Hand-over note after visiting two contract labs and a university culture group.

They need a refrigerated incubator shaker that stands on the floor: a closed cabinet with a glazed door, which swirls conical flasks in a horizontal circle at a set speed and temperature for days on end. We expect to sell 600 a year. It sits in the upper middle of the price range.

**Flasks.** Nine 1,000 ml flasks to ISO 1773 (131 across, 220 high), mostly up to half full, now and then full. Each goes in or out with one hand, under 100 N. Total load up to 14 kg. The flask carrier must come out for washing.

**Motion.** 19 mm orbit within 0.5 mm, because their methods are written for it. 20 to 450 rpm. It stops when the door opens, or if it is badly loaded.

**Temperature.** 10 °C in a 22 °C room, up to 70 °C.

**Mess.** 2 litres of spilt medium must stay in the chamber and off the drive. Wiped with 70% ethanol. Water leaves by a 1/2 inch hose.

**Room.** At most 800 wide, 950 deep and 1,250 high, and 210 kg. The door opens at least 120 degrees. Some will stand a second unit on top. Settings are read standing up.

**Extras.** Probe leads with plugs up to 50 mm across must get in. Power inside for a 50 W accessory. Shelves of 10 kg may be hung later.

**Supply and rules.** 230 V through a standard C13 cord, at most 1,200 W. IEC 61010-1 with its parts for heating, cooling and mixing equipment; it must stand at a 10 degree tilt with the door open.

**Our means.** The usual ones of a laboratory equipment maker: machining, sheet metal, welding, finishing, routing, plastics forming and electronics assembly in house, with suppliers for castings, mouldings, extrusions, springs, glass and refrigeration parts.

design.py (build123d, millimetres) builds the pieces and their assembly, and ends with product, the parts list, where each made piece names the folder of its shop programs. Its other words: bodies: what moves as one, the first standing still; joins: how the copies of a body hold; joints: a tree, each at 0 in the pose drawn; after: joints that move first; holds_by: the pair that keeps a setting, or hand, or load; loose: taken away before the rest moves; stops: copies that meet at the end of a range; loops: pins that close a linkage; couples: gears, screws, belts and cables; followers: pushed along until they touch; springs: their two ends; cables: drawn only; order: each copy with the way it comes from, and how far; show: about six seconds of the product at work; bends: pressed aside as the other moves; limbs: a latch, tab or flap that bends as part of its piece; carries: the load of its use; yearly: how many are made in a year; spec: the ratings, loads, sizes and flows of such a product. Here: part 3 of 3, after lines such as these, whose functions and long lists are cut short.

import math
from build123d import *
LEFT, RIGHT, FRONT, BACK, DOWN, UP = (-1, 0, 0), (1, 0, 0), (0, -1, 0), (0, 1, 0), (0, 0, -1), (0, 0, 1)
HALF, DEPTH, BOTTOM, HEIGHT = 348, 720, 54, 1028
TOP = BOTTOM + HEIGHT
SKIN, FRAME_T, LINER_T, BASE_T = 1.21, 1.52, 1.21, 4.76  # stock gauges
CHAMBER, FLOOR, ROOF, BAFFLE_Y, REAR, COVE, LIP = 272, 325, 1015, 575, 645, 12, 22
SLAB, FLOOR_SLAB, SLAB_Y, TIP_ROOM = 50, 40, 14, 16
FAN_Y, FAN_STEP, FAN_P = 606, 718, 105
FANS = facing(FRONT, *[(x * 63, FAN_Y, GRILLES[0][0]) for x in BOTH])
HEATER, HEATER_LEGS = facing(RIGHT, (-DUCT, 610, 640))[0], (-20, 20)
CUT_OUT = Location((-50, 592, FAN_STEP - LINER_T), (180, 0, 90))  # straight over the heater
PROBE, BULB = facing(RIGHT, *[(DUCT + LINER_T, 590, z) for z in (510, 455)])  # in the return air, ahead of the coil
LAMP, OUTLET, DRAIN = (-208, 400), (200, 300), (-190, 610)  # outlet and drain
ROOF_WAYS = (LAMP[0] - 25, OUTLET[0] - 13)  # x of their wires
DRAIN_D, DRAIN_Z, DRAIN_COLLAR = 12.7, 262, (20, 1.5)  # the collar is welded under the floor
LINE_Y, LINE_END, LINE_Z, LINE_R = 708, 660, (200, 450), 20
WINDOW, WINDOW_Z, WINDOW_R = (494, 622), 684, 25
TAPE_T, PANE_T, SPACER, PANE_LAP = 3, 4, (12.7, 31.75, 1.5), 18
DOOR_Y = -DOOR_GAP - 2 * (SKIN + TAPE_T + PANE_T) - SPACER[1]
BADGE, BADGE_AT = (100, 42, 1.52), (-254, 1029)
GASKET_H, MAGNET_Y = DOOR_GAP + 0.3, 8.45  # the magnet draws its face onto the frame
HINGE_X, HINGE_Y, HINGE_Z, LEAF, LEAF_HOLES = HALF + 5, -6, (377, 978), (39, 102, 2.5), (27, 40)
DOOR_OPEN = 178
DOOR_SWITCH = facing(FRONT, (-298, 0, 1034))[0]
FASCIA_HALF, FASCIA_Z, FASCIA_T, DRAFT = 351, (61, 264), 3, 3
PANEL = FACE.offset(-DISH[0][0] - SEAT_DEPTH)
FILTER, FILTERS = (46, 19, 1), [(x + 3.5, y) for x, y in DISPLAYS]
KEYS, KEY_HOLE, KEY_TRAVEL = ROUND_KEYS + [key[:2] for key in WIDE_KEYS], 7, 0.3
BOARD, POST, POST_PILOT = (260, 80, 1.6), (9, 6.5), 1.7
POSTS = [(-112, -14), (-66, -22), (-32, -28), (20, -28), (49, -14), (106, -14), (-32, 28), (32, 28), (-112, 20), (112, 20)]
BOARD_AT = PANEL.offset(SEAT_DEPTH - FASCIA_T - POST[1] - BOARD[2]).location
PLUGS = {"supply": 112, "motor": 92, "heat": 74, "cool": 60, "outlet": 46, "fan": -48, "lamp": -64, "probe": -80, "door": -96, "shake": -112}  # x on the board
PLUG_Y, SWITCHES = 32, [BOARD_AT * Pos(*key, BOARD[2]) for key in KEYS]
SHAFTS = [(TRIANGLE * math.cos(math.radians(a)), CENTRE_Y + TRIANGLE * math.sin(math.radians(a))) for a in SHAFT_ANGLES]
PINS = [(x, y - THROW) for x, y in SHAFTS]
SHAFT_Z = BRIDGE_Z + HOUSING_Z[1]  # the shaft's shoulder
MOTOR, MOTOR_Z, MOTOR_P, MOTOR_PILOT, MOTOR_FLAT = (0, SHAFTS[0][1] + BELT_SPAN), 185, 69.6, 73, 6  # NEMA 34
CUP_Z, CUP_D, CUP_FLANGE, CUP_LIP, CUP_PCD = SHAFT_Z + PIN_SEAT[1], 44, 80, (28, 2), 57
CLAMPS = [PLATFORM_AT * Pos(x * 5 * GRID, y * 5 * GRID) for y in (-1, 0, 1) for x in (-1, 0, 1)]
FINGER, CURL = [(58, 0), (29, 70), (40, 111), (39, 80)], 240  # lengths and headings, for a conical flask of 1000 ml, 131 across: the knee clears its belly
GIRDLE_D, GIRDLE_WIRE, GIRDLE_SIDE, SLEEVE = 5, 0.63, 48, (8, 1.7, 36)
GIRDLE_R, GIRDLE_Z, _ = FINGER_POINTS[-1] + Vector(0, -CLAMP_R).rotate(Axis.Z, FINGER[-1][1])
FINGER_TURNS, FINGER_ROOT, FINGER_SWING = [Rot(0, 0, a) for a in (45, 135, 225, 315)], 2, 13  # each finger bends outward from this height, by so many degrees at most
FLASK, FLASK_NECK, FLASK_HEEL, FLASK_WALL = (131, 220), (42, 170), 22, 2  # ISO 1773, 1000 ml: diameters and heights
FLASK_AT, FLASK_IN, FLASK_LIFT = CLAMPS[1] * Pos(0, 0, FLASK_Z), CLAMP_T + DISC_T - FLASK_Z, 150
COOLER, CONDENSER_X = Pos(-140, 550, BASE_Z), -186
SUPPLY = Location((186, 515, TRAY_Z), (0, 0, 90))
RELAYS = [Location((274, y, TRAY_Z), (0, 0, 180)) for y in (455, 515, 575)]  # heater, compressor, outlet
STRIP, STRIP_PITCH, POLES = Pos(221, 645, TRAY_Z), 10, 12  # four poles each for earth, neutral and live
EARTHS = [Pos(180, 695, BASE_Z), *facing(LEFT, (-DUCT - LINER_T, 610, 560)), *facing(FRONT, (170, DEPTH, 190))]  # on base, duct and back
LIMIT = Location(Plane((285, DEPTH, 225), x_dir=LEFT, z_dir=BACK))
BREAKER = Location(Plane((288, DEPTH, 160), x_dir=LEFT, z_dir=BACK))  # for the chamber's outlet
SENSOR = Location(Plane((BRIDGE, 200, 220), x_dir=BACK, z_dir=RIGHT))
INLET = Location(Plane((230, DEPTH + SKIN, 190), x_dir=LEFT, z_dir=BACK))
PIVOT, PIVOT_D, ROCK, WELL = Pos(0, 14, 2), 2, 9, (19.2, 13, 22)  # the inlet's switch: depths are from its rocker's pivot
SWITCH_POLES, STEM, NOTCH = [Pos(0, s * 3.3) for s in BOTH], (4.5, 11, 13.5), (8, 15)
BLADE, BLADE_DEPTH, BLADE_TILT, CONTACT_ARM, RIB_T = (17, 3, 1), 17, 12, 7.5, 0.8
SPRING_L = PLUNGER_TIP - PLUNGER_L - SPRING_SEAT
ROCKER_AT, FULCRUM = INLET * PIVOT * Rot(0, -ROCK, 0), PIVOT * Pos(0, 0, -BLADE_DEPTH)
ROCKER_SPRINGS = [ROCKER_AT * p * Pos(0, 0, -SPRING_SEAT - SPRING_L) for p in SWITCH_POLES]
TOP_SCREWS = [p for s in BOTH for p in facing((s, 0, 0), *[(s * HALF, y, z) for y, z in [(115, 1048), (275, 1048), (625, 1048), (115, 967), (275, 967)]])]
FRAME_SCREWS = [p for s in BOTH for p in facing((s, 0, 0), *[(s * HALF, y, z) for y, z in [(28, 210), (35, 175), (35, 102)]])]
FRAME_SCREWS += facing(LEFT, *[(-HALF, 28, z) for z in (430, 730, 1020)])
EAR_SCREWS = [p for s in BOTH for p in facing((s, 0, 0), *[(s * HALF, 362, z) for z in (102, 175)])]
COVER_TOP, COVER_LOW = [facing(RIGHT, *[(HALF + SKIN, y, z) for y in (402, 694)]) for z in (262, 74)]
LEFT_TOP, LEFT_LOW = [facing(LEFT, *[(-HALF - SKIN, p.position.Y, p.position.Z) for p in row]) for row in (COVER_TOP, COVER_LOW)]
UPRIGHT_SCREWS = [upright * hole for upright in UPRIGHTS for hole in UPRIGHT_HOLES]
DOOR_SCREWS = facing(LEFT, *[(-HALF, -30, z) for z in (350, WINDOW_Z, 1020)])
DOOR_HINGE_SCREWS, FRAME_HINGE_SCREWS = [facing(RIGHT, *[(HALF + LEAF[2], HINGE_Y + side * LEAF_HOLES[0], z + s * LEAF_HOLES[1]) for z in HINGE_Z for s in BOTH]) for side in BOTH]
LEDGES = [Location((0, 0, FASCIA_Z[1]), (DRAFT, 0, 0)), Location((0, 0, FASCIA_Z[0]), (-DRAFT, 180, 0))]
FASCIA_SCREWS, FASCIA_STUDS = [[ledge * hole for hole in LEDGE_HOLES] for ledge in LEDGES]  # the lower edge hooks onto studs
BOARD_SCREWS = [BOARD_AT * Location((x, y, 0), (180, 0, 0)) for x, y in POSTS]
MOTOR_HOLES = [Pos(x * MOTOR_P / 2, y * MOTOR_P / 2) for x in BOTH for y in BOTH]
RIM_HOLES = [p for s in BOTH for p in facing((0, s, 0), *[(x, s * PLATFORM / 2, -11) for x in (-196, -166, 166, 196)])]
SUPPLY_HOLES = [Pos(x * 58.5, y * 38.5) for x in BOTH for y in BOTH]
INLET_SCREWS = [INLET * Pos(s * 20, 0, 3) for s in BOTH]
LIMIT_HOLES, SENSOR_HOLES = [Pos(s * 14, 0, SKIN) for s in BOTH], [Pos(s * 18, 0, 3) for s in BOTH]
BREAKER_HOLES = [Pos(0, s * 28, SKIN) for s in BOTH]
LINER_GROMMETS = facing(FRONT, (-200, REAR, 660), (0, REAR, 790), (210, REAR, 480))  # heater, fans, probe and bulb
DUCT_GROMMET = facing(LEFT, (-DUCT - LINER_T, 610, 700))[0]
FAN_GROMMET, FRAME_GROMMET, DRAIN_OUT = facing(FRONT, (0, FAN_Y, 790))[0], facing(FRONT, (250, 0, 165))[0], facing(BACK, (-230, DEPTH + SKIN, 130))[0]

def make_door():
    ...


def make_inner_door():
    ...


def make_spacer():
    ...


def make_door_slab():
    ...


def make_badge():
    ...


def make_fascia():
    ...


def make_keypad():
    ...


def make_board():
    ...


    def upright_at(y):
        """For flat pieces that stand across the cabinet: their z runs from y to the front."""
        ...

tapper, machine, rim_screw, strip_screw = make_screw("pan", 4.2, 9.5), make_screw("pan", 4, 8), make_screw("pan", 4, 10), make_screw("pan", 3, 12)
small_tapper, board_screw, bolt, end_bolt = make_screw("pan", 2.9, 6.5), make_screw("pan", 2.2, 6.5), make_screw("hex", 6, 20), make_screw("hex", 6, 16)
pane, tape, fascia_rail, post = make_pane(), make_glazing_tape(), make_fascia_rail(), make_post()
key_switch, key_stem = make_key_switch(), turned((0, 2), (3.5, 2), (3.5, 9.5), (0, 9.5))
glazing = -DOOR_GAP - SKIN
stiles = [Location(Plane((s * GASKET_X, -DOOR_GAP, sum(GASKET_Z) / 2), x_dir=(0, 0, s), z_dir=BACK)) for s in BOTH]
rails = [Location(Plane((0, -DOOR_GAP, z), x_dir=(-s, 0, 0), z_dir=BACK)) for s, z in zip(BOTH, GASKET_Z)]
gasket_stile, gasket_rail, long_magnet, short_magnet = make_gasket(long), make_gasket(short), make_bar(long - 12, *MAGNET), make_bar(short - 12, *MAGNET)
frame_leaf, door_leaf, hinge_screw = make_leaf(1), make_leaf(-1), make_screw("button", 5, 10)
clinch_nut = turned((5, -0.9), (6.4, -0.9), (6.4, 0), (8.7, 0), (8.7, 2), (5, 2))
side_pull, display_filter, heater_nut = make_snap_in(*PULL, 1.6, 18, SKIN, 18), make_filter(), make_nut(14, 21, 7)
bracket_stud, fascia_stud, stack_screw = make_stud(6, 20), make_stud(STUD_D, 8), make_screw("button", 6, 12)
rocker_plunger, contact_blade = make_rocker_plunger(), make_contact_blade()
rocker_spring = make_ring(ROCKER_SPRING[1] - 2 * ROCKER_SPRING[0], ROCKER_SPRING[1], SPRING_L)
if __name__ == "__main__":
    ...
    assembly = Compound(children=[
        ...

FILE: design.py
        *[p * rocker_spring for p in ROCKER_SPRINGS],  # Rocker spring
        *[p * rocker_plunger for p in ROCKER_SPRINGS],  # Rocker plunger
        *[INLET * FULCRUM * p * Rot(0, BLADE_TILT, 0) * contact_blade for p in SWITCH_POLES],  # Contact blade
        *[p * small_tapper for p in INLET_SCREWS],  # Inlet screw
        *[p * Rot(-DRAFT, 0, 0) * fascia_rail for p in LEDGES],  # Fascia rail
        Location() * make_fascia(),  # Fascia-1
        *[p * tapper for p in FASCIA_SCREWS],  # Fascia screw
        *[p * Pos(0, 0, -FASCIA_T - SKIN) * fascia_stud for p in FASCIA_STUDS],  # Fascia stud
        PANEL.location * make_keypad(),  # Keypad-1
        *[PANEL.location * Pos(*p, -FILTER[2]) * display_filter for p in FILTERS],  # Display filter
        *[BOARD_AT * Pos(*p, BOARD[2]) * post for p in POSTS],  # Board post
        BOARD_AT * make_board(),  # Control board-1
        *[p * key_switch for p in SWITCHES],  # Key switch
        *[p * key_stem for p in SWITCHES],  # Key stem
        *[p * board_screw for p in BOARD_SCREWS],  # Board screw
        Location() * make_door(),  # Door-1
        Location() * make_inner_door(),  # Inner door-1
        *[p * tapper for p in DOOR_SCREWS],  # Door screw
        *[upright_at(y) * tape for y in (DOOR_Y + SKIN + TAPE_T, glazing)],  # Glazing tape
        *[upright_at(y) * pane for y in (DOOR_Y + SKIN + TAPE_T + PANE_T, glazing - TAPE_T)],  # Pane
        upright_at(glazing - TAPE_T - PANE_T) * Pos(0, WINDOW_Z) * make_spacer(),  # Pane spacer-1
        upright_at(DOOR_Y + SKIN + FLOOR_SLAB) * make_door_slab(),  # Door insulation-1
        upright_at(DOOR_Y) * Pos(*BADGE_AT) * make_badge(),  # Name plate-1
        *[p * gasket_stile for p in stiles],  # Gasket stile
        *[p * gasket_rail for p in rails],  # Gasket rail
        *[p * Pos(0, 0, MAGNET_Y) * long_magnet for p in stiles],  # Long magnet
        *[p * Pos(0, 0, MAGNET_Y) * short_magnet for p in rails],  # Short magnet
        *[Pos(HINGE_X, HINGE_Y, z) * frame_leaf for z in HINGE_Z],  # Frame leaf
        *[Pos(HINGE_X, HINGE_Y, z) * door_leaf for z in HINGE_Z],  # Door leaf
        *[p * hinge_screw for p in DOOR_HINGE_SCREWS],  # Door hinge screw
        *[p * hinge_screw for p in FRAME_HINGE_SCREWS],  # Frame hinge screw
        *[p * Location((0, 0, -LEAF[2] - 2 * SKIN), (180, 0, 0)) * clinch_nut for p in DOOR_HINGE_SCREWS],  # Door nut
        *[p * Location((0, 0, -LEAF[2] - SKIN - FRAME_T), (180, 0, 0)) * clinch_nut for p in FRAME_HINGE_SCREWS],  # Frame nut
    ])


def named(name, count, first=1):
    return [f"{name}-{k}" for k in range(first, first + count)]


def made(material, *names, **more):
    return {name: {"folder": name.lower().replace(" ", "_"), "material": material, "finish": material, **more} for name in names}


def bought(what, *names, **more):
    return {name: {"bought": what, **more} for name in names}


def thread(male, d, pitch, start, end):
    return {"male": male, "d": d, "pitch": pitch, "from": list(start), "to": list(end)}


def point(place, *local):
    return list((place * Pos(*local)).position)


def put(copies, way=None, travel=60, **more):
    return {"put": [copies] if isinstance(copies, str) else copies, **({"from": list(way), "travel": travel} if way else {}), **more}


def fit(name, places, travel=20):
    """Steps that put each copy in along the z axis of its place."""
    ways = {}
    for copy, place in zip(named(name, len(places)), places):
        ways.setdefault(tuple(round(v, 4) for v in Plane(place).z_dir), []).append(copy)
    return [put(copies, way, travel) for way, copies in ways.items()]


def bearing(kind, k):
    return [f"{kind} bearing outer-{k}", f"{kind} bearing inner-{k}"]


def group(name, *steps):
    return {"group": name, "steps": list(steps)}


def wire(colour, *points, d=2.5):
    return {"d": d, "finish": f"{colour} plastic", "through": [["frame", list(p)] for p in points]}


def pair(*points):
    """The two cores of a low-voltage lead."""
    return [wire(colour, *[(x + dx, y, z) for x, y, z in points], d=1.5) for colour, dx in (("red", -1.25), ("black", 1.25))]


def rise(x, z):
    """From the machine bay up behind the insulation."""
    return [(x, 660, 225), (x, LINE_Y, 260), (x, LINE_Y, 300), (x, LINE_Y, z - 30)]


def enter(place):
    """From behind the insulation through a grommet of the liner."""
    x, _, z = place.position
    return [*rise(x, z), (x, LINE_Y - 12, z), (x, REAR + 10, z), (x, REAR - 8, z)]


def over(x, y):
    """From the machine bay over the roof's insulation and down to a fitting."""
    return [*rise(x, TOP - 30), (x, LINE_Y - 12, TOP - 32), (x, 678, TOP - 26), (x, 664, TOP - 13), (x, 645, TOP - 9), (x, y + 40, TOP - 9), (x, y + 8, TOP - 14), (x, y, ROOF + 25)]


def plug(name):
    """From a plug of the control board into the machine bay."""
    x, _, z = FRAME_GROMMET.position
    return [point(BOARD_AT, PLUGS[name], PLUG_Y, 0), point(BOARD_AT, PLUGS[name], PLUG_Y, -18), (x - 50, -20, z + 15), (x, -12, z), (x, 12, z), (x + 20, 60, z)]


def terminal(k):
    """Of the power supply: live, neutral, earth, minus, plus."""
    return point(SUPPLY, 71, 38 - 12 * k, 17)


def contact(relay, x, y):
    return point(RELAYS[relay], 24 * x, 14 * y, 25)


def pole(k, side=-1):
    """From a pole of the terminal strip, toward the inlet or the loads."""
    x = (k - (POLES - 1) / 2) * STRIP_PITCH
    return [point(STRIP, x, side * 9.5, 4), point(STRIP, x, side * 22, 8), point(STRIP, x, side * 25, 50)]


def earth(k):
    """To an earth terminal."""
    return [point(EARTHS[k], 6, 0, 25), point(EARTHS[k], 4.5, 0, 1.6)]


def above(p):
    return [p[0], p[1], p[2] + 30]


PAINT, STEEL, SHEET, STAINLESS, ALUMINIUM = "#eeede4 paint", "mild steel S235", "steel DC01", "stainless steel 304", "aluminium 6061-T6"
PULLEYS, SHAFT_NAMES = ["Drive pulley-1", "Motor pulley-1"], ["Drive shaft-1", *named("Idler shaft", 2)]
CRANKS = ["drive", "right idler", "left idler"]
GASKETS, MAGNETS = named("Gasket stile", 2) + named("Gasket rail", 2), named("Long magnet", 2) + named("Short magnet", 2)
LIVE, NEUTRAL, GROUND = [point(INLET, x, y, -24) for x, y in ((-7, 14), (7, 14), (0, -11.5))]
COMPRESSOR, AFT = point(COOLER, 165, 0, 85), (280, 420, 165)
PE, N, L = range(0, POLES, 4)  # the first pole of each four
LIMIT_IN, LIMIT_OUT = [[point(LIMIT, x, 0, -60), point(LIMIT, x, 0, -39)] for x in (-10, 10)]
BREAKER_IN, BREAKER_OUT = [[[point(BREAKER, x, y, -75), point(BREAKER, x, y, -57)] for x in (-9, 9)] for y in (-18, 18)]  # live and neutral of each
CUT_OUT_LEADS = [[point(DUCT_GROMMET, 0, 0, 15), point(DUCT_GROMMET, 0, 0, -15), point(CUT_OUT, x, 0, 26), point(CUT_OUT, x, 0, 16)] for x in (-3, 3)]
KEY_NAMES, DOOR_GRIP = named("key", len(KEYS)), (3 - HALF, DOOR_Y, 800)
INLET_UNIT = "mains inlet C14 with fuse T6.3 A and two-pole switch, 230 V; each plunger on a compression spring 0.3 x 2.4, free length 10, 0.74 N/mm"
PLUNGERS, BLADES, FINGERS = named("rocker plunger", 2), named("blade", 2), named("finger", 4)
CLICKS = [[f"Rocker plunger-{k}", f"Contact blade-{k}"] for k in (1, 2)]
CURLS = [[name, point(CLAMPS[1] * turn, GIRDLE_R, 0, GIRDLE_Z)] for name, turn in zip(FINGERS, FINGER_TURNS)]
FLASK_GRIP = point(FLASK_AT, 0, 0, (FLASK[1] + FLASK_NECK[1]) / 2)

product = {
    "name": "Refrigerated incubator shaker",
    "yearly": 600,
    "pieces": {
        **made(STEEL, "Base", "Bridge", "Motor bracket", "Deck post", "Top rail", finish=PAINT), **made(STEEL, "Counterweight", "Mains tray", finish="zinc steel"), **made("stainless steel 303", "Drive shaft", "Idler shaft"),
        **made(SHEET, "Left side", "Right side", "Top", "Back", "Service cover", "Vent cover", "Front frame", "Fascia rail", "Deck", "Door", "Inner door", finish=PAINT),  # screw seats stay bare, to earth each panel
        **made(STAINLESS, "Liner", "Left wall", "Right wall", "Duct", "Fan plate", "Gutter", "Baffle", "Shelf upright", "Port tube", "Drain tube", "Platform"),
        **made(ALUMINIUM, "Housing", "Bearing spacer", "Cup", "Drive pulley", "Motor pulley", "Carrier", "Platform rail", "Clamp disc"),
        **made("foam", "Floor insulation", "Left insulation", "Right insulation", "Back insulation", "Roof insulation", "Door insulation", finish="#e6dca8 plastic"),  # rigid PIR board, not soft foam
        **made("foam", "Condenser seal", finish="dark grey plastic"),
        **made("stainless spring steel 301", "Flask clamp", finish="dark grey plastic", flexible=True),  # its cut edges are brushed round, then it gets a PTFE coat, friction on glass 0.3 or less
        **made("TPE", "Sleeve", finish="#2347b5 plastic"), **made("copper", "Suction line", "Liquid line"),
        **made("ABS", "Fascia", finish="#9fd8e6 plastic"), **made("PC", "Keypad", finish="#4a78c8 plastic", flexible=True), **made("PC", "Display filter", finish="#1c2418 plastic"),
        **made("ABS", "Board post", finish="white plastic"), **made("FR4", "Control board", finish="green plastic"),
        **made("soda-lime glass", "Pane", finish="clear"),  # toughened after cutting

        **made("aluminium 6061-T4", "Pane spacer"), **made("aluminium 5052-H32", "Name plate", finish="white paint"),
        **made("rubber EPDM", "Glazing tape", "Gasket stile", "Gasket rail", finish="black rubber"),
        **bought("hexagon weld nut DIN 929 M12", "Weld nut", material=STEEL, threads=[thread(False, 12, 1.75, (0, 0, -1.4), (0, 0, 10))]),
        **bought("STUD M6x20", "Bracket stud"), **bought("STUD M3x8", "Fascia stud"),
        **bought("levelling foot M12 x 70 with rubber pad, 5 kN", "Foot", finish="zinc steel", threads=[thread(True, 12, 1.75, (0, 0, 34), (0, 0, 90))]),
        **bought("levelling foot M12 x 70 with rubber pad, 5 kN", "Foot pad", finish="black rubber", material="rubber"),
        **bought("ISO4035 M12", "Lock nut"), **bought("ISO7380 M6x12", "Stack screw", finish="stainless steel"),
        **bought("BEARING 6004 2RS C4, stainless", "Main bearing outer", "Main bearing inner"), **bought("BEARING 6202 2RS C4, stainless", "Pin bearing outer", "Pin bearing inner"),
        **bought("stainless bore circlip DIN 472 35 x 1.5, groove 37 x 1.6", "Circlip", finish="stainless steel", grams=3.3),
        **bought("support ring DIN 988 17 x 24 x 1.5", "Support ring", material=STEEL), **bought("ISO4026 M5x10 with locking patch", "Set screw"),
        **bought("hardened thick washer 6.4 x 25 x 4", "Tail washer", material="alloy steel 42CrMo4", finish="zinc steel"),
        **bought("hardened thick washer 6.4 x 20 x 4, stainless", "Pin washer", material="stainless steel 420", finish="stainless steel"),
        **bought("large washer ISO 7093 M6", "Bracket washer", material=STEEL, finish="zinc steel"), **bought("ISO7089 M5", "Cup washer", finish="stainless steel"),
        **bought("ISO4017 M6x16 with locking patch", "Tail bolt", "Pin bolt", finish="stainless steel"), **bought("ISO4017 M6x16", "Condenser bolt"),
        **bought("ISO4017 M6x20", "Bridge bolt"), **bought("ISO7040 M6", "Base nut", "Bracket nut"),
        **bought("ISO4762 M6x16 with locking patch", "Housing screw"), **bought("ISO7380 M5x12 with locking patch", "Motor screw"),
        **bought("ISO7045 M3x6", "Supply screw"), **bought("ISO7045 M3x12", "Strip screw"),
        **bought("ISO7045 M5x16 with locking patch", "Cup screw", finish="stainless steel"), **bought("ISO7380 M6x30 with locking patch", "Platform screw", finish="stainless steel"),
        **bought("ISO10642 M5x12 with locking patch", "Clamp screw", finish="stainless steel"), **bought("ISO7380 M5x10", "Door hinge screw", "Frame hinge screw", finish="stainless steel"),
        **bought("ISO7045 M4x10 with locking patch", "Rim screw", finish="stainless steel"), **bought("ISO4032 M4", "Earth nut", finish="stainless steel"),
        **bought("ISO7045 M4x8", "Tray screw", "Sensor screw", "Thermostat screw", "Breaker screw", "Relay screw", "Earth screw", "Front screw", "Base screw", "Lower cover screw", "Lower back screw", finish="stainless steel"),
        **bought("TAPPING 4.2x9.5", "Duct screw", "Baffle screw", "Upright screw", "Lamp screw", "Frame screw", "Upper cover screw", "Back screw", "Door screw", finish="stainless steel"),
        **bought("TAPPING 4.2x9.5", "Side screw", "Top screw", finish=PAINT), **bought("TAPPING 4.2x9.5", "Fascia screw", finish="blackened steel"),
        **bought("TAPPING 2.9x6.5", "Cut-out screw", "Inlet screw", finish="stainless steel"), **bought("TAPPING 4.2x32", "Fan screw", finish="stainless steel"),
        **bought("TAPPING 2.2x6.5", "Board screw"),
        **bought("CLINCH M5", "Door nut", "Frame nut"),
        **bought("V-belt Z 630", "Belt", finish="black rubber", material="rubber", flexible=True),
        **bought("brushless motor with driver 24 V 100 W 1500 rpm, NEMA 34", "Motor", finish="black paint", grams=2600,
                 threads=[thread(False, 5, 0.8, point(p, 0, 0, 0), point(p, 0, 0, -10)) for p in MOTOR_HOLES]),
        **bought("brushless motor with driver 24 V 100 W 1500 rpm, NEMA 34", "Motor shaft", finish="steel"),
        **bought("garter spring 5 x 0.63, stainless extension coil, 408 long free, 4 N initial tension", "Girdle spring", finish="stainless steel", material=STAINLESS),  # 409 as fitted, 0.039 N/mm between its sleeves; it stretches with the fingers
        **bought("condensing unit R134a 230 V 180 W with fan and drier", "Condenser", finish="dark grey paint", grams=3500),
        **bought("condensing unit R134a 230 V 180 W with fan and drier", "Condenser fan", finish="black plastic", grams=80),
        **bought("condensing unit R134a 230 V 180 W with fan and drier", "Compressor", finish="black paint", grams=9000),
        **bought("condensing unit R134a 230 V 180 W with fan and drier", "Compressor pipes", finish="copper", material="copper", grams=120),
        **bought("finned evaporator coil 220 x 170 x 40, copper tubes, with capillary", "Evaporator", finish="aluminium", material="copper", grams=1100),
        **bought("power supply 230 V to 24 V 150 W", "Power supply", finish="aluminium", grams=480,
                 threads=[thread(False, 3, 0.5, point(p, 0, 0, 0), point(p, 0, 0, 4)) for p in SUPPLY_HOLES]),
        **bought("solid-state relay 230 V 10 A, input 4 to 32 V", "Relay", finish="black plastic", grams=110),
        **bought("earth ring terminal M4 with toothed washer", "Earth terminal", finish="brass"),
        **bought("mains terminal strip 12 x 4 mm2, pitch 10, 450 V 32 A, linked in fours by insulated combs", "Terminal strip", finish="white plastic", grams=50),
        **bought("push-on cap for tube 63.5", "Port cap", finish="white plastic", material="TPE"),
        **bought("silicone grommet 62 x 52", "Floor seal", finish="grey rubber", material="silicone"),
        **bought("silicone grommet for a 20 hole, blind, pierced by its wires", "Grommet", finish="black rubber", material="silicone"),
        **bought("bulkhead quick coupling M20 for 1/2 inch hose, shut until the drain hose is plugged in", "Drain coupling", finish="white plastic", material="PP", threads=[thread(True, 20, 1.5, (0, 0, 0), (0, 0, -14))]),
        **bought("panel nut M20 x 1.5", "Drain nut", finish="white plastic", material="PP", threads=[thread(False, 20, 1.5, (0, 0, 0), (0, 0, 5))]),
        **bought("closed-cell foam pipe lagging 10 x 6, slit, self-sealing", "Lagging", finish="black rubber", material="foam", flexible=True),
        **bought("two-part polyurethane foam, poured", "Line foam", finish="#e6dca8 plastic", material="foam"),
        **bought("closed-cell foam plug 45 x 25, slit for wires", "Well plug", finish="dark grey plastic", material="foam"),
        **bought("rubber grommet 35 x 28", "Harness grommet", finish="black rubber", material="rubber"),
        **bought("axial fan 120 x 25, 24 V 4 W, for 105 C", "Fan", "Fan rotor", finish="black plastic", grams=90),
        **bought("finned tubular air heater 230 V 500 W, U 40 x 210, M14, with moulded-on silicone leads, IP67", "Heater", finish="stainless steel", grams=300,
                 threads=[thread(True, 14, 1.5, (leg, 0, 0), (leg, 0, -15)) for leg in HEATER_LEGS]),
        **bought("thin nut M14 x 1.5", "Heater nut", material=STAINLESS, threads=[thread(False, 14, 1.5, (0, 0, 0), (0, 0, 7))]),
        **bought("potted thermal cut-out 115 C 230 V 10 A with silicone leads, IP67, stays open until the mains is switched off", "Thermal cut-out", finish="black plastic", grams=12),
        **bought("capillary thermostat 30 to 90 C, 230 V 16 A, slotted spindle", "Limit thermostat", finish="zinc steel", grams=70,
                 threads=[thread(False, 4, 0.7, point(p, 0, 0, -SKIN), point(p, 0, 0, -10)) for p in LIMIT_HOLES]),
        **bought("capillary thermostat 30 to 90 C, 230 V 16 A, slotted spindle", "Limit spindle", finish="zinc steel"),
        **bought("residual-current breaker 30 mA 230 V 10 A, two-pole, for panel mounting, with test and reset buttons", "Breaker", finish="black plastic", grams=150,
                 threads=[thread(False, 4, 0.7, point(p, 0, 0, -SKIN), point(p, 0, 0, -10)) for p in BREAKER_HOLES]),
        **bought("stainless bulb 6 x 75 with M8 gland, supplied on its capillary", "Thermostat bulb", finish="stainless steel", threads=[thread(True, 8, 1.25, (0, 0, 0), (0, 0, -10))]),
        **bought("vibration sensor 5 V, potted accelerometer 2 g with analogue output", "Vibration sensor", finish="black plastic", grams=20),
        **bought("NTC temperature probe 10k, M8", "Temperature probe", finish="stainless steel", threads=[thread(True, 8, 1.25, (0, 0, 0), (0, 0, -10))]),
        **bought("ISO4035 M8", "Probe nut", finish="stainless steel"),
        **bought("chamber lamp 24 V 10 W with glass cover", "Lamp", finish="white plastic", grams=120),
        **bought("chamber lamp 24 V 10 W with glass cover", "Lamp glass", finish="clear", material="glass"),
        **bought("snap-in outlet IEC 60320 F 230 V with flap and gasket", "Chamber outlet", finish="black plastic", grams=15),
        **bought("sealed snap-in door switch 24 V with spring plunger", "Door switch", "Switch plunger", finish="white plastic", grams=5),
        **bought("snap-in pocket pull 98 x 64, chromed", "Pocket pull", finish="chrome", material="ABS"),
        **bought("snap-in pocket pull 98 x 64, deep flange", "Cover pull", finish="black plastic", material="ABS"),
        **bought(INLET_UNIT, "Mains inlet", "Mains rocker", "Rocker plunger", finish="black plastic"), **bought(INLET_UNIT, "Contact blade", finish="brass"),
        **bought(INLET_UNIT, "Rocker spring", finish="steel", material="spring steel"),
        **bought("conical flask 1000 ml, narrow neck, ISO 1773", "Conical flask", finish="clear", material="borosilicate glass 3.3", prop=True),
        **bought("tactile switch 6 x 6 x 9.5 SMD, 1.6 N, with return dome", "Key switch", "Key stem", finish="black plastic"),
        **bought("flexible magnet strip 9 x 3", "Long magnet", "Short magnet", finish="dark grey plastic", grams=70),
        **bought("stainless butt hinge 102 x 78", "Frame leaf", "Door leaf", finish="stainless steel", material=STAINLESS),
    },
    "bodies": {
        "frame": ["Base-1"],
        "motor": ["Motor shaft-1", "Motor pulley-1", "Set screw-2"],
        **{crank: [shaft, *named("Main bearing inner", 2, 2 * k - 1), *[f"{name}-{k}" for name in ("Bearing spacer", "Support ring", "Counterweight", "Tail washer", "Tail bolt", "Pin bearing inner", "Pin washer", "Pin bolt")],
                   *(["Drive pulley-1", "Set screw-1"] if k == 1 else [])] for k, (crank, shaft) in enumerate(zip(CRANKS, SHAFT_NAMES), 1)},
        "platform": ["Carrier-1", "Platform-1", *named("Pin bearing outer", 3), *named("Cup", 3), *named("Circlip", 3), *named("Cup washer", 9), *named("Cup screw", 9), *named("Platform rail", 2), *named("Rim screw", 8),
                     *named("Platform screw", 4), *named("Flask clamp", 9), *named("Clamp disc", 9), *named("Clamp screw", 36), *named("Girdle spring", 9), *named("Sleeve", 36)],
        "door": ["Door-1", "Inner door-1", "Pane spacer-1", "Door insulation-1", "Name plate-1", *named("Door screw", 3), *named("Glazing tape", 2), *named("Pane", 2),
                 *GASKETS, *MAGNETS, *named("Door leaf", 2), *named("Door hinge screw", 4), *named("Door nut", 4)],
        "plunger": ["Switch plunger-1"], "rocker": ["Mains rocker-1", *named("Rocker spring", 2)], "spindle": ["Limit spindle-1"], "left fan": ["Fan rotor-1"], "right fan": ["Fan rotor-2"], "condenser fan": ["Condenser fan-1"],
        **{name: [copy] for names, click in zip(zip(PLUNGERS, BLADES), CLICKS) for name, copy in zip(names, click)}, "flask": ["Conical flask-1"],
        **{key: [stem] for key, stem in zip(KEY_NAMES, named("Key stem", len(KEYS)))},
    },
    "joins": [
        *[[copy, "Base-1", "weld"] for copy in named("Weld nut", 4) + named("Deck post", 2)], *[[copy, "Base-1", "press"] for copy in named("Bracket stud", 2)], *[[copy, "Top-1", "weld"] for copy in named("Top rail", 2)],
        *[[copy, "Liner-1", "weld"] for copy in ("Left wall-1", "Right wall-1", "Drain tube-1", "Gutter-1")], ["Port tube-1", "Left wall-1", "weld"],
        ["Fan plate-1", "Duct-1", "weld"], *[[copy, "Front frame-1", "weld"] for copy in named("Fascia rail", 2)],
        *[[f"Main bearing {ring}-{k + 1}", seats[k // 2], "press"] for k in range(6) for ring, seats in (("outer", named("Housing", 3)), ("inner", SHAFT_NAMES))],
        *[[f"Pin bearing outer-{k}", f"Cup-{k}", "press"] for k in (1, 2, 3)], *[[copy, "Fascia rail-2", "press"] for copy in named("Fascia stud", 3)],
        *[[copy, "Inner door-1", "press"] for copy in named("Door nut", 4)], *[[copy, "Front frame-1", "press"] for copy in named("Frame nut", 4)],
        *[[f"Circlip-{k}", f"Cup-{k}", "snap"] for k in (1, 2, 3)],
        ["Port cap-1", "Port tube-1", "press"], *[[f"Sleeve-{k + 1}", f"Girdle spring-{k // 4 + 1}", "press"] for k in range(36)],
        ["Condenser seal-1", "Condenser-1", "glue"], ["Lagging-1", "Compressor pipes-1", "glue"], ["Line foam-1", "Back insulation-1", "glue"], ["Well plug-1", "Roof insulation-1", "glue"],
        *[[line, end, "solder"] for line in ("Suction line-1", "Liquid line-1") for end in ("Evaporator-1", "Compressor pipes-1")],  # brazed by torch, then evacuated and charged
        *[[copy, panel, "snap"] for copy, panel in [("Pocket pull-1", "Left side-1"), ("Pocket pull-2", "Right side-1"), ("Cover pull-1", "Service cover-1"), ("Chamber outlet-1", "Liner-1"), ("Door switch-1", "Front frame-1")]],
        *[[copy, "Liner-1", "glue"] for copy in ("Floor insulation-1", "Back insulation-1", "Roof insulation-1")],
        ["Left insulation-1", "Left wall-1", "glue"], ["Right insulation-1", "Right wall-1", "glue"], ["Floor insulation-1", "Deck-1", "glue"],
        *[[copy, "Front frame-1", "glue"] for copy in ("Liner-1", "Left wall-1", "Right wall-1")], ["Evaporator-1", "Liner-1", "glue"],  # silicone sealant: under the lips, and round the stubs after brazing
        *[[copy, "Fascia-1", "glue"] for copy in ("Keypad-1", *named("Board post", len(POSTS)), *named("Display filter", 3))], *[[copy, "Keypad-1", "glue"] for copy in named("Display filter", 3)],
        *[[copy, "Control board-1", "solder"] for copy in named("Key switch", len(KEYS))],
        *[[copy, "Door-1", "glue"] for copy in ("Door insulation-1", "Name plate-1", "Glazing tape-1")], *[[copy, "Inner door-1", "glue"] for copy in ("Glazing tape-2", *GASKETS)],
        *[[stile, rail, "glue"] for stile in GASKETS[:2] for rail in GASKETS[2:]],  # the mitres are vulcanised
        *[[magnet, gasket, "glue"] for magnet, gasket in zip(MAGNETS, GASKETS)],
        *[[f"Pane-{k}", copy, "glue"] for k in (1, 2) for copy in (f"Glazing tape-{k}", "Pane spacer-1")],  # sealed all round with butyl and silicone
    ],
    "joints": [
        {"name": "motor", "type": "hinge", "on": "frame", "moves": "motor", "at": [*MOTOR, MOTOR_Z], "axis": UP},
        *[{"name": crank, "type": "hinge", "on": "frame", "moves": crank, "at": [*shaft, SHAFT_Z], "axis": UP} for crank, shaft in zip(CRANKS, SHAFTS)],
        {"name": "orbit", "type": "hinge", "on": "drive", "moves": "platform", "at": [*PINS[0], CUP_Z], "axis": UP},
        {"name": "door", "type": "hinge", "on": "frame", "moves": "door", "at": [HINGE_X, HINGE_Y, WINDOW_Z], "axis": UP, "range": [0, DOOR_OPEN], "holds_by": "hand"},  # shut, the gasket's magnets hold it
        {"name": "plunger", "type": "slide", "on": "frame", "moves": "plunger", "at": point(DOOR_SWITCH, 0, 0, 0), "axis": FRONT, "range": [0, 5]},
        {"name": "mains", "type": "hinge", "on": "frame", "moves": "rocker", "at": point(ROCKER_AT, 0, 0, 0), "axis": UP, "range": [0, 2 * ROCK], "holds_by": CLICKS[0]},
        *[{"name": name, "type": "slide", "on": "rocker", "moves": name, "at": point(p, 0, 0, 0), "axis": list(Plane(p).z_dir), "range": [0, 1.5]} for name, p in zip(PLUNGERS, ROCKER_SPRINGS)],
        *[{"name": name, "type": "hinge", "on": "frame", "moves": name, "at": point(INLET * FULCRUM * p, 0, 0, 0), "axis": DOWN, "range": [0, 2 * BLADE_TILT]} for name, p in zip(BLADES, SWITCH_POLES)],
        {"name": "flask", "type": "slide", "on": "platform", "moves": "flask", "at": point(FLASK_AT, 0, 0, 0), "axis": UP, "range": [FLASK_IN, FLASK_LIFT], "loose": True,
         "holds_by": ["Flask clamp-2", "Conical flask-1"], "after": {"door": 110}},
        {"name": "high limit", "type": "hinge", "on": "frame", "moves": "spindle", "at": point(LIMIT, 0, 0, 0), "axis": BACK, "range": [0, 270], "holds_by": ["Limit thermostat-1", "Limit spindle-1"]},
        *[{"name": name, "type": "hinge", "on": "frame", "moves": name, "at": point(fan, 0, 0, 12), "axis": BACK} for name, fan in zip(("left fan", "right fan"), FANS)],
        {"name": "condenser fan", "type": "hinge", "on": "frame", "moves": "condenser fan", "at": point(COOLER, -100, 0, 108), "axis": RIGHT},
        *[{"name": key, "type": "slide", "on": "frame", "moves": key, "at": point(p, 0, 0, 3), "axis": list(-PANEL.z_dir), "range": [0, KEY_TRAVEL]} for key, p in zip(KEY_NAMES, SWITCHES)],
    ],
    "stops": [{"joint": "door", "at": 0, "between": ["Gasket stile-1", "Front frame-1"]}, {"joint": "door", "at": DOOR_OPEN, "between": ["Door hinge screw-1", "Frame hinge screw-1"]},
              *[{"joint": "mains", "at": at, "between": ["Mains rocker-1", "Mains inlet-1"]} for at in (0, 2 * ROCK)], {"joint": "flask", "at": FLASK_IN, "between": ["Conical flask-1", "Clamp disc-2"]}],
    "loops": [{"between": [crank, "platform"], "at": [*pin, CUP_Z], "axis": UP} for crank, pin in zip(CRANKS[1:], PINS[1:])],
    "couples": [{"follows": "drive", "drive": "motor", "between": PULLEYS, "belt": "Belt-1"}],
    "followers": [{"joint": "plunger", "between": ["Switch plunger-1", "Inner door-1"], "toward": 1},
                  *[{"joint": name, "between": click, "toward": -1} for name, click in zip(PLUNGERS, CLICKS)],
                  *[{"joint": name, "between": click[::-1], "toward": 1} for name, click in zip(BLADES, CLICKS)],  # the plunger tips its blade both ways
                  *[{"joint": name, "between": [name, "Conical flask-1"], "toward": -1} for name in FINGERS]],
    "limbs": [{"name": name, "of": "Flask clamp-2", "box": [[f(v) for v in zip(point(turn, 1, 0, FINGER_ROOT), point(turn, 2 * GIRDLE_R, 0, GIRDLE_Z + GIRDLE_D))] for f in (min, max)],
               "at": point(CLAMPS[1] * turn, FINGER[0][0], 0, FINGER_ROOT), "axis": point(turn, 0, 1, 0), "range": [0, FINGER_SWING]} for name, turn in zip(FINGERS, FINGER_TURNS)],
    "springs": [*[{"copy": copy, "from": [name, point(p, 0, 0, 0)], "to": ["rocker", point(p, 0, 0, SPRING_L)]} for copy, name, p in zip(named("Rocker spring", 2), PLUNGERS, ROCKER_SPRINGS)],
                *[{"copy": "Girdle spring-2", "from": CURLS[k], "to": CURLS[k + 2]} for k in (0, 1)]],  # one ring round both pairs of fingers
    "bends": [["Flask clamp-2", "Conical flask-1"]],
    "cables": [  # tied to adhesive mounts every 150 and on both sides of each grommet; silicone-insulated in the chamber
        wire("green", GROUND, (GROUND[0], 675, 150), *earth(0)), wire("green", *pole(PE, 1), *earth(0)), wire("green", *pole(PE + 1, 1), (170, 675, 170), *earth(2)),
        wire("brown", LIVE, (LIVE[0], 675, 190), *pole(L, 1)[::-1]), wire("blue", NEUTRAL, (NEUTRAL[0], 675, 190), *pole(N, 1)[::-1]),
        *[wire(colour, *pole(k), above(terminal(n)), terminal(n)) for n, (colour, k) in enumerate([("brown", L), ("blue", N), ("green", PE)])],
        *[wire("brown", *pole(L + 1 + k), (250, 605, 145), above(contact(k, 1, 1)), contact(k, 1, 1)) for k in range(2)],
        wire("brown", *pole(L + 3), *BREAKER_IN[0]), wire("blue", *pole(N + 3), *BREAKER_IN[1]),  # the breaker feeds the outlet alone
        wire("brown", *BREAKER_OUT[0][::-1], (285, 605, 165), above(contact(2, 1, 1)), contact(2, 1, 1)),
        wire("brown", contact(0, 1, -1), above(contact(0, 1, -1)), (290, 600, 215), *LIMIT_IN),
        wire("brown", *LIMIT_OUT[::-1], (200, 620, 245), (-150, 620, 266), *enter(LINER_GROMMETS[0])[1:], (-190, 612, 695), *CUT_OUT_LEADS[0]),
        wire("brown", *CUT_OUT_LEADS[1][::-1], (-185, 610, 690), point(HEATER, HEATER_LEGS[1], 0, -48), point(HEATER, HEATER_LEGS[1], 0, -36)),
        wire("green", *pole(PE + 1), (140, 660, 230), (-150, 665, 262), *enter(LINER_GROMMETS[0])[1:], (-205, 615, 600), *earth(1)),
        wire("blue", *pole(N + 1), (150, 660, 230), (-150, 665, 262), *enter(LINER_GROMMETS[0])[1:], point(HEATER, HEATER_LEGS[0], 0, -55), point(HEATER, HEATER_LEGS[0], 0, -36)),
        *[wire(colour, *start, (120, 560, 150), (COMPRESSOR[0] + 25, COMPRESSOR[1] + dy, COMPRESSOR[2]), (COMPRESSOR[0], COMPRESSOR[1] + dy, COMPRESSOR[2]))
          for colour, start, dy in [("brown", [contact(1, 1, -1), above(contact(1, 1, -1))], -10), ("blue", pole(N + 2), 0), ("green", pole(PE + 2), 10)]],
        *[wire(colour, *start, *over(ROOF_WAYS[1] + dx, OUTLET[1]))
          for colour, start, dx in [("brown", [contact(2, 1, -1), above(contact(2, 1, -1))], 0), ("blue", BREAKER_OUT[1][::-1], 3), ("green", pole(PE + 3), -3)]],
        *[wire(colour, terminal(k), above(terminal(k)), (60, 430, 130), (dx, MOTOR[1] + 65, 130), (dx, MOTOR[1] + 43, 130)) for colour, k, dx in (("black", 3, -5), ("red", 4, 5))],
        *[wire(colour, *[(x + dx, y, z) for x, y, z in plug("supply")], AFT, above(terminal(k)), terminal(k)) for colour, k, dx in (("black", 3, 2), ("red", 4, -2))],
        wire("grey", *plug("motor"), (150, 80, 140), (20, 120, 130), (0, MOTOR[1] - 70, 130), (0, MOTOR[1] - 43, 130), d=4),  # speed and tachometer
        wire("grey", *plug("shake"), (250, 120, 200), point(SENSOR, 0, -30, 10), point(SENSOR, 0, -10, 7), d=3),
        *[wire(colour, *[(x + 1.25 * s, y, z) for x, y, z in plug(name)], AFT, above(contact(k, -1, s)), contact(k, -1, s), d=1.6)
          for k, name in enumerate(("heat", "cool", "outlet")) for colour, s in (("red", -1), ("black", 1))],
        *[lead for fan in FANS for lead in pair(*plug("fan"), AFT, (150, 620, 240), *enter(LINER_GROMMETS[1]), point(FAN_GROMMET, 0, 0, 10), (fan.position.X / 3, FAN_Y - 14, 810), (fan.position.X / 3, FAN_Y - 14, fan.position.Z - 60))],
        *pair(*plug("probe"), AFT, *enter(LINER_GROMMETS[2]), point(PROBE, 0, 0, 45), point(PROBE, 0, 0, 16)),
        {**wire("", point(LIMIT, 0, -12, -30), point(LIMIT, 0, -12, -55), *enter(LINER_GROMMETS[2]), point(BULB, 0, 0, 45), point(BULB, 0, 0, 16), d=1.5), "finish": "copper"},  # capillary
        *pair(*plug("lamp"), AFT, (150, 620, 250), (-180, 640, 266), *over(ROOF_WAYS[0], LAMP[1])[1:-3], (LAMP[0], LAMP[1] + 40, TOP - 9), (LAMP[0], LAMP[1] + 8, TOP - 14), (*LAMP, ROOF + 25)),
        *pair(*plug("door")[:-1], (200, 45, 170), (-250, 45, 200), (-320, 70, 240), (-335, 70, 290), (-335, 70, 350), (-335, 70, 960), (-335, 45, 1020), point(DOOR_SWITCH, 0, 0, -36), point(DOOR_SWITCH, 0, 0, -26)),
        {"d": 15, "finish": "clear", "through": [["frame", [*DRAIN, DRAIN_Z], DOWN], ["frame", point(DRAIN_OUT, 0, 0, -36), BACK]]},  # drain hose, clipped over tube and coupling
    ],
    "order": [
        put("Base-1"), put(named("Weld nut", 4) + named("Deck post", 2), UP), put(named("Bracket stud", 2), DOWN, 25),
        *[step for k in range(1, 5) for step in (group(f"foot {k}", put([f"Foot-{k}", f"Foot pad-{k}"]), put(f"Lock nut-{k}", UP)), put(f"@foot {k}", DOWN))],
        put(["Condenser-1", "Condenser fan-1", "Compressor-1", "Compressor pipes-1"], UP, 250), put(named("Condenser bolt", 4), UP, 20), put(named("Base nut", 4, 7), DOWN, 15),
        put("Condenser seal-1", UP, 220),
        group("motor", put(["Motor-1", "Motor shaft-1"]), put("Motor bracket-1", UP), put(named("Motor screw", 4), UP), put("Motor pulley-1", UP), put("Set screw-2", FRONT)),
        put("@motor", UP), put(named("Bracket washer", 2), UP), put(named("Bracket nut", 2), UP),
        *[group(f"eccentric {k}", put(f"Housing-{k}"), put(bearing("Main", 2 * k - 1), DOWN), put(f"Bearing spacer-{k}", UP, 80), put(bearing("Main", 2 * k), UP), put(shaft, UP, 150))
          for k, shaft in enumerate(SHAFT_NAMES, 1)],
        group("drive", put("Bridge-1"), put("Vibration sensor-1", RIGHT), put(named("Sensor screw", 2), RIGHT),
              *[put(f"@eccentric {k}", DOWN, 100) for k in (1, 2, 3)], put(named("Housing screw", 9), DOWN), put(named("Support ring", 3), DOWN),
              put(named("Counterweight", 3), DOWN), put("Drive pulley-1", DOWN), put("Set screw-1", FRONT), put(named("Tail washer", 3), DOWN), put(named("Tail bolt", 3), DOWN)),
        put("@drive", UP, 220), put(named("Bridge bolt", 6), UP), put(named("Base nut", 6), DOWN, 15),
        put("Belt-1", in_place="threaded"),  # the bracket's nuts are tightened only now, with the belt taut
        group("mains", put("Mains tray-1"), put(["Power supply-1", *named("Relay", 3), "Terminal strip-1"], UP), put(named("Supply screw", 4), DOWN, 15), put(named("Relay screw", 6) + named("Strip screw", 2), UP)),
        put("@mains", UP), put([*named("Tray screw", 4), "Earth terminal-1"], UP), put("Earth screw-1", UP),
        group("duct", put("Duct-1"), put("Fan plate-1", FRONT), *[put([f"Fan-{k}", f"Fan rotor-{k}"], FRONT) for k in (1, 2)], put(named("Fan screw", 4), FRONT), put("Grommet-4", FRONT),
              put("Thermal cut-out-1", DOWN), put(named("Cut-out screw", 2), DOWN), put("Heater-1", path=[[38, 0, 0], [0, -80, 0]]), put(named("Heater nut", 2), LEFT),
              put(["Grommet-5", "Earth terminal-2"], LEFT), put("Earth screw-2", LEFT), put("Earth nut-1", RIGHT)),
        group("frame", put("Front frame-1"), group("hooks", put("Fascia rail-2"), put(named("Fascia stud", 3), Plane(LEDGES[1]).z_dir * -1, 15)), put("Fascia rail-1", FRONT), put("@hooks", FRONT),
              put(named("Frame nut", 4), LEFT), put(["Harness grommet-1", "Door switch-1", "Switch plunger-1"], FRONT)),
        group("chamber", put("Liner-1"), put("Left wall-1", LEFT), put("Right wall-1", RIGHT), put("Port tube-1", LEFT), put("Drain tube-1", DOWN), put(named("Grommet", 3), FRONT),
              put("Gutter-1", path=[[0, 0, 20], [0, -700, 0]]), put("@duct", FRONT, 700), put("Evaporator-1", FRONT, 700), put(named("Duct screw", 6), FRONT),  # screws through the liner are set in sealant
              put(["Temperature probe-1", "Thermostat bulb-1"], path=[[110, 0, 0], [0, -620, 0]]), put(named("Probe nut", 2), LEFT, 100), put("Baffle-1", FRONT, 620), put(named("Baffle screw", 9), FRONT),
              put(named("Shelf upright", 2), RIGHT), put(named("Shelf upright", 2, 3), LEFT), *fit("Upright screw", UPRIGHT_SCREWS),
              put(["Lamp-1", "Lamp glass-1", "Chamber outlet-1"], DOWN), put(named("Lamp screw", 2), DOWN),
              put("Floor insulation-1", DOWN, 100), put("Left insulation-1", LEFT), put("Right insulation-1", RIGHT), put("Back insulation-1", BACK), put("Roof insulation-1", UP, 100),
              put("Deck-1", DOWN, 100), put("@frame", FRONT, 80), put(named("Frame screw", 9), FRONT)),
        put("@chamber", UP, 350), put(named("Front screw", 2), FRONT),
        put(["Suction line-1", "Liquid line-1"], BACK, 30), put("Lagging-1", in_place="opened"), put("Line foam-1", in_place="poured"), put("Well plug-1", UP),
        group("left side", put("Left side-1"), put("Pocket pull-1", LEFT)), group("right side", put("Right side-1"), put("Pocket pull-2", RIGHT)),
        group("top", put("Top-1"), put(named("Top rail", 2), DOWN, 140), put(named("Stack screw", 8), UP)), put("@top", UP, 150), put("@left side", LEFT), put("@right side", RIGHT),
        *fit("Side screw", FRAME_SCREWS), *fit("Top screw", TOP_SCREWS), *fit("Base screw", EAR_SCREWS), put("Port cap-1", LEFT),
        group("cover", put("Service cover-1"), put("Cover pull-1", RIGHT)), put("@cover", RIGHT), put("Vent cover-1", LEFT),
        *fit("Upper cover screw", COVER_TOP + LEFT_TOP), *fit("Lower cover screw", COVER_LOW + LEFT_LOW),
        group("back", put("Back-1"), put(["Mains inlet-1", "Mains rocker-1", *named("Rocker spring", 2), *CLICKS[0], *CLICKS[1], "Drain coupling-1"], BACK), put(["Drain nut-1", "Limit thermostat-1", "Limit spindle-1", "Breaker-1"], FRONT),
              put(named("Inlet screw", 2) + named("Thermostat screw", 2) + named("Breaker screw", 2), BACK),
              put("Earth terminal-3", FRONT), put("Earth screw-3", FRONT), put("Earth nut-2", BACK)),
        put("@back", BACK), put(named("Back screw", 9) + named("Lower back screw", 2), BACK),
        put(named("Floor seal", 3), UP),
        *[group(f"cup {k}", put(f"Cup-{k}"), put(bearing("Pin", k), DOWN), put(f"Circlip-{k}", DOWN)) for k in (1, 2, 3)],
        group("carrier", put("Carrier-1"), *[put(f"@cup {k}", UP) for k in (1, 2, 3)]),
        put("@carrier", path=[[0, 0, 40], [0, -600, 0]]), put(named("Pin washer", 3), UP), put(named("Pin bolt", 3), UP),
        put(named("Cup washer", 9), UP), put(named("Cup screw", 9), UP),  # tightened while the drive turns slowly
        group("platform", put("Platform-1"), put(named("Platform rail", 2), DOWN), *fit("Rim screw", RIM_HOLES), put(named("Flask clamp", 9), UP), put(named("Clamp disc", 9), UP, 130),
              put(named("Clamp screw", 36), UP), put(named("Girdle spring", 9), in_place="threaded"),
              *[put(named("Sleeve", 4, 4 * k - 3), along=f"Girdle spring-{k}") for k in range(1, 10)]),  # sleeves and curls are threaded by turns, then the spring's ends are screwed together
        put("@platform", path=[[0, 0, 40], [0, -600, 0]]), put(named("Platform screw", 4), UP), put("Conical flask-1", path=[[0, 0, FLASK_LIFT], [0, -300, 0]]),
        group("board", put("Control board-1"), *[put([f"Key switch-{k}", f"Key stem-{k}"], PANEL.z_dir, 15) for k in range(1, len(KEYS) + 1)]),
        group("fascia", put("Fascia-1"), put(named("Display filter", 3), PANEL.z_dir), put("Keypad-1", PANEL.z_dir), put(named("Board post", len(POSTS)), -PANEL.z_dir, 15),
              put("@board", -PANEL.z_dir, 15), put(named("Board screw", len(POSTS)), -PANEL.z_dir, 10)),
        put("@fascia", turn={"at": [0, -0.5, FASCIA_Z[0] + FASCIA_T], "axis": RIGHT, "angle": 6}, path=[[0, 0, -8], [0, -60, 0]]), *fit("Fascia screw", FASCIA_SCREWS),
        *[group(f"seal {k}", put(gasket), put(magnet, way, 800)) for k, (gasket, magnet, way) in enumerate(zip(GASKETS, MAGNETS, (UP, UP, RIGHT, RIGHT)))],
        group("inner door", put("Inner door-1"), put(named("Door nut", 4), LEFT), put("Glazing tape-2", FRONT), *[put(f"@seal {k}", BACK) for k in range(4)]),
        group("door", put("Door-1"), put("Name plate-1", FRONT), put(["Door insulation-1", "Glazing tape-1"], BACK), put("Pane-1", BACK), put("Pane spacer-1", BACK), put("Pane-2", BACK),
              put("@inner door", BACK), put(named("Door screw", 3), LEFT), *[put([f"Door leaf-{k}", f"Frame leaf-{k}"], RIGHT) for k in (1, 2)], put(named("Door hinge screw", 4), RIGHT)),
        put("@door", FRONT, 80), put(named("Frame hinge screw", 4), RIGHT),
    ],
    "show": [{"move": {"door": 110}, "seconds": 1}, {"light": True, "seconds": 0.3}, {"move": {"flask": FLASK_IN}, "seconds": 0.7}, {"move": {"door": 0}, "seconds": 1},
             {"move": {"motor": -6480, "left fan": 2880, "right fan": 2880, "condenser fan": 2880}, "seconds": 3.5, "steady": True}],
    "carries": [{"on": ["Platform-1"], "newtons": 156}],
    "spec": {
        "size": [724, 854, 1085], "volts": 230, "watts": 900, "mates": [["Platform-1", "M5"]], "rpm": 500, "range_c": [4, 80], "hot": {"Heater-1": 350},
        "wetted": ["Liner-1", "Gutter-1", "Left wall-1", "Right wall-1", "Platform-1", "Flask clamp-1", "Pane-2"], "meets": ["water", "ethanol"],
        "acts": [
            {"act": "switch on", "joint": "mains", "from": 0, "to": 18, "grip": "Mains rocker-1", "at": point(INLET, 6.5, 14, 6), "hold": "Base-1",
             "by": [*named("Rocker spring", 2), *CLICKS], "curve": [[0, 0], [0.5, 30], [7, 27], [11, -6], [17.5, -12], [18, 30]], "source": "worked"},
            {"act": "door", "joint": "door", "from": 0, "to": 110, "grip": "Door-1", "at": DOOR_GRIP, "hold": "Base-1",
             "by": [*MAGNETS, ["Door leaf-1", "Frame leaf-1"], "suction of the gasket"], "curve": [[0, 0], [0.2, 35], [1, 6], [3, 1], [110, 1]], "source": "worked"},
            {"act": "spring clamp", "joint": "flask", "from": 0, "to": FLASK_IN, "grip": "Conical flask-1", "at": FLASK_GRIP, "hold": "Platform-1",
             "by": [["Flask clamp-2", "Conical flask-1"], "Girdle spring-2"], "curve": [[0, 0], [-4, 38], [-14, 21], [-38, 54], [-48, 91], [-60, 30], [-84, 12], [FLASK_IN, 1]], "source": "worked"},
            {"act": "shut the door", "joint": "door", "from": 110, "to": 0, "grip": "Door-1", "at": DOOR_GRIP, "hold": "Base-1",
             "by": [["Door leaf-1", "Frame leaf-1"], "the bought door switch's spring"], "curve": [[110, 1], [3, 1], [0.4, 3], [0, -10]], "source": "worked"},
            {"act": "key press", "joint": "key-2", "from": 0, "to": KEY_TRAVEL, "grip": "Key stem-2", "at": point(SWITCHES[1], 0, 0, 9.5), "hold": "Base-1",
             "by": ["the bought switch's snap dome, pressed through the embossed film"], "curve": [[0, 0], [0.15, 5], [0.25, 4.4], [KEY_TRAVEL, 6]], "source": "worked"},  # the finger is on the film, which first gives 0.3
        ],
    },
}
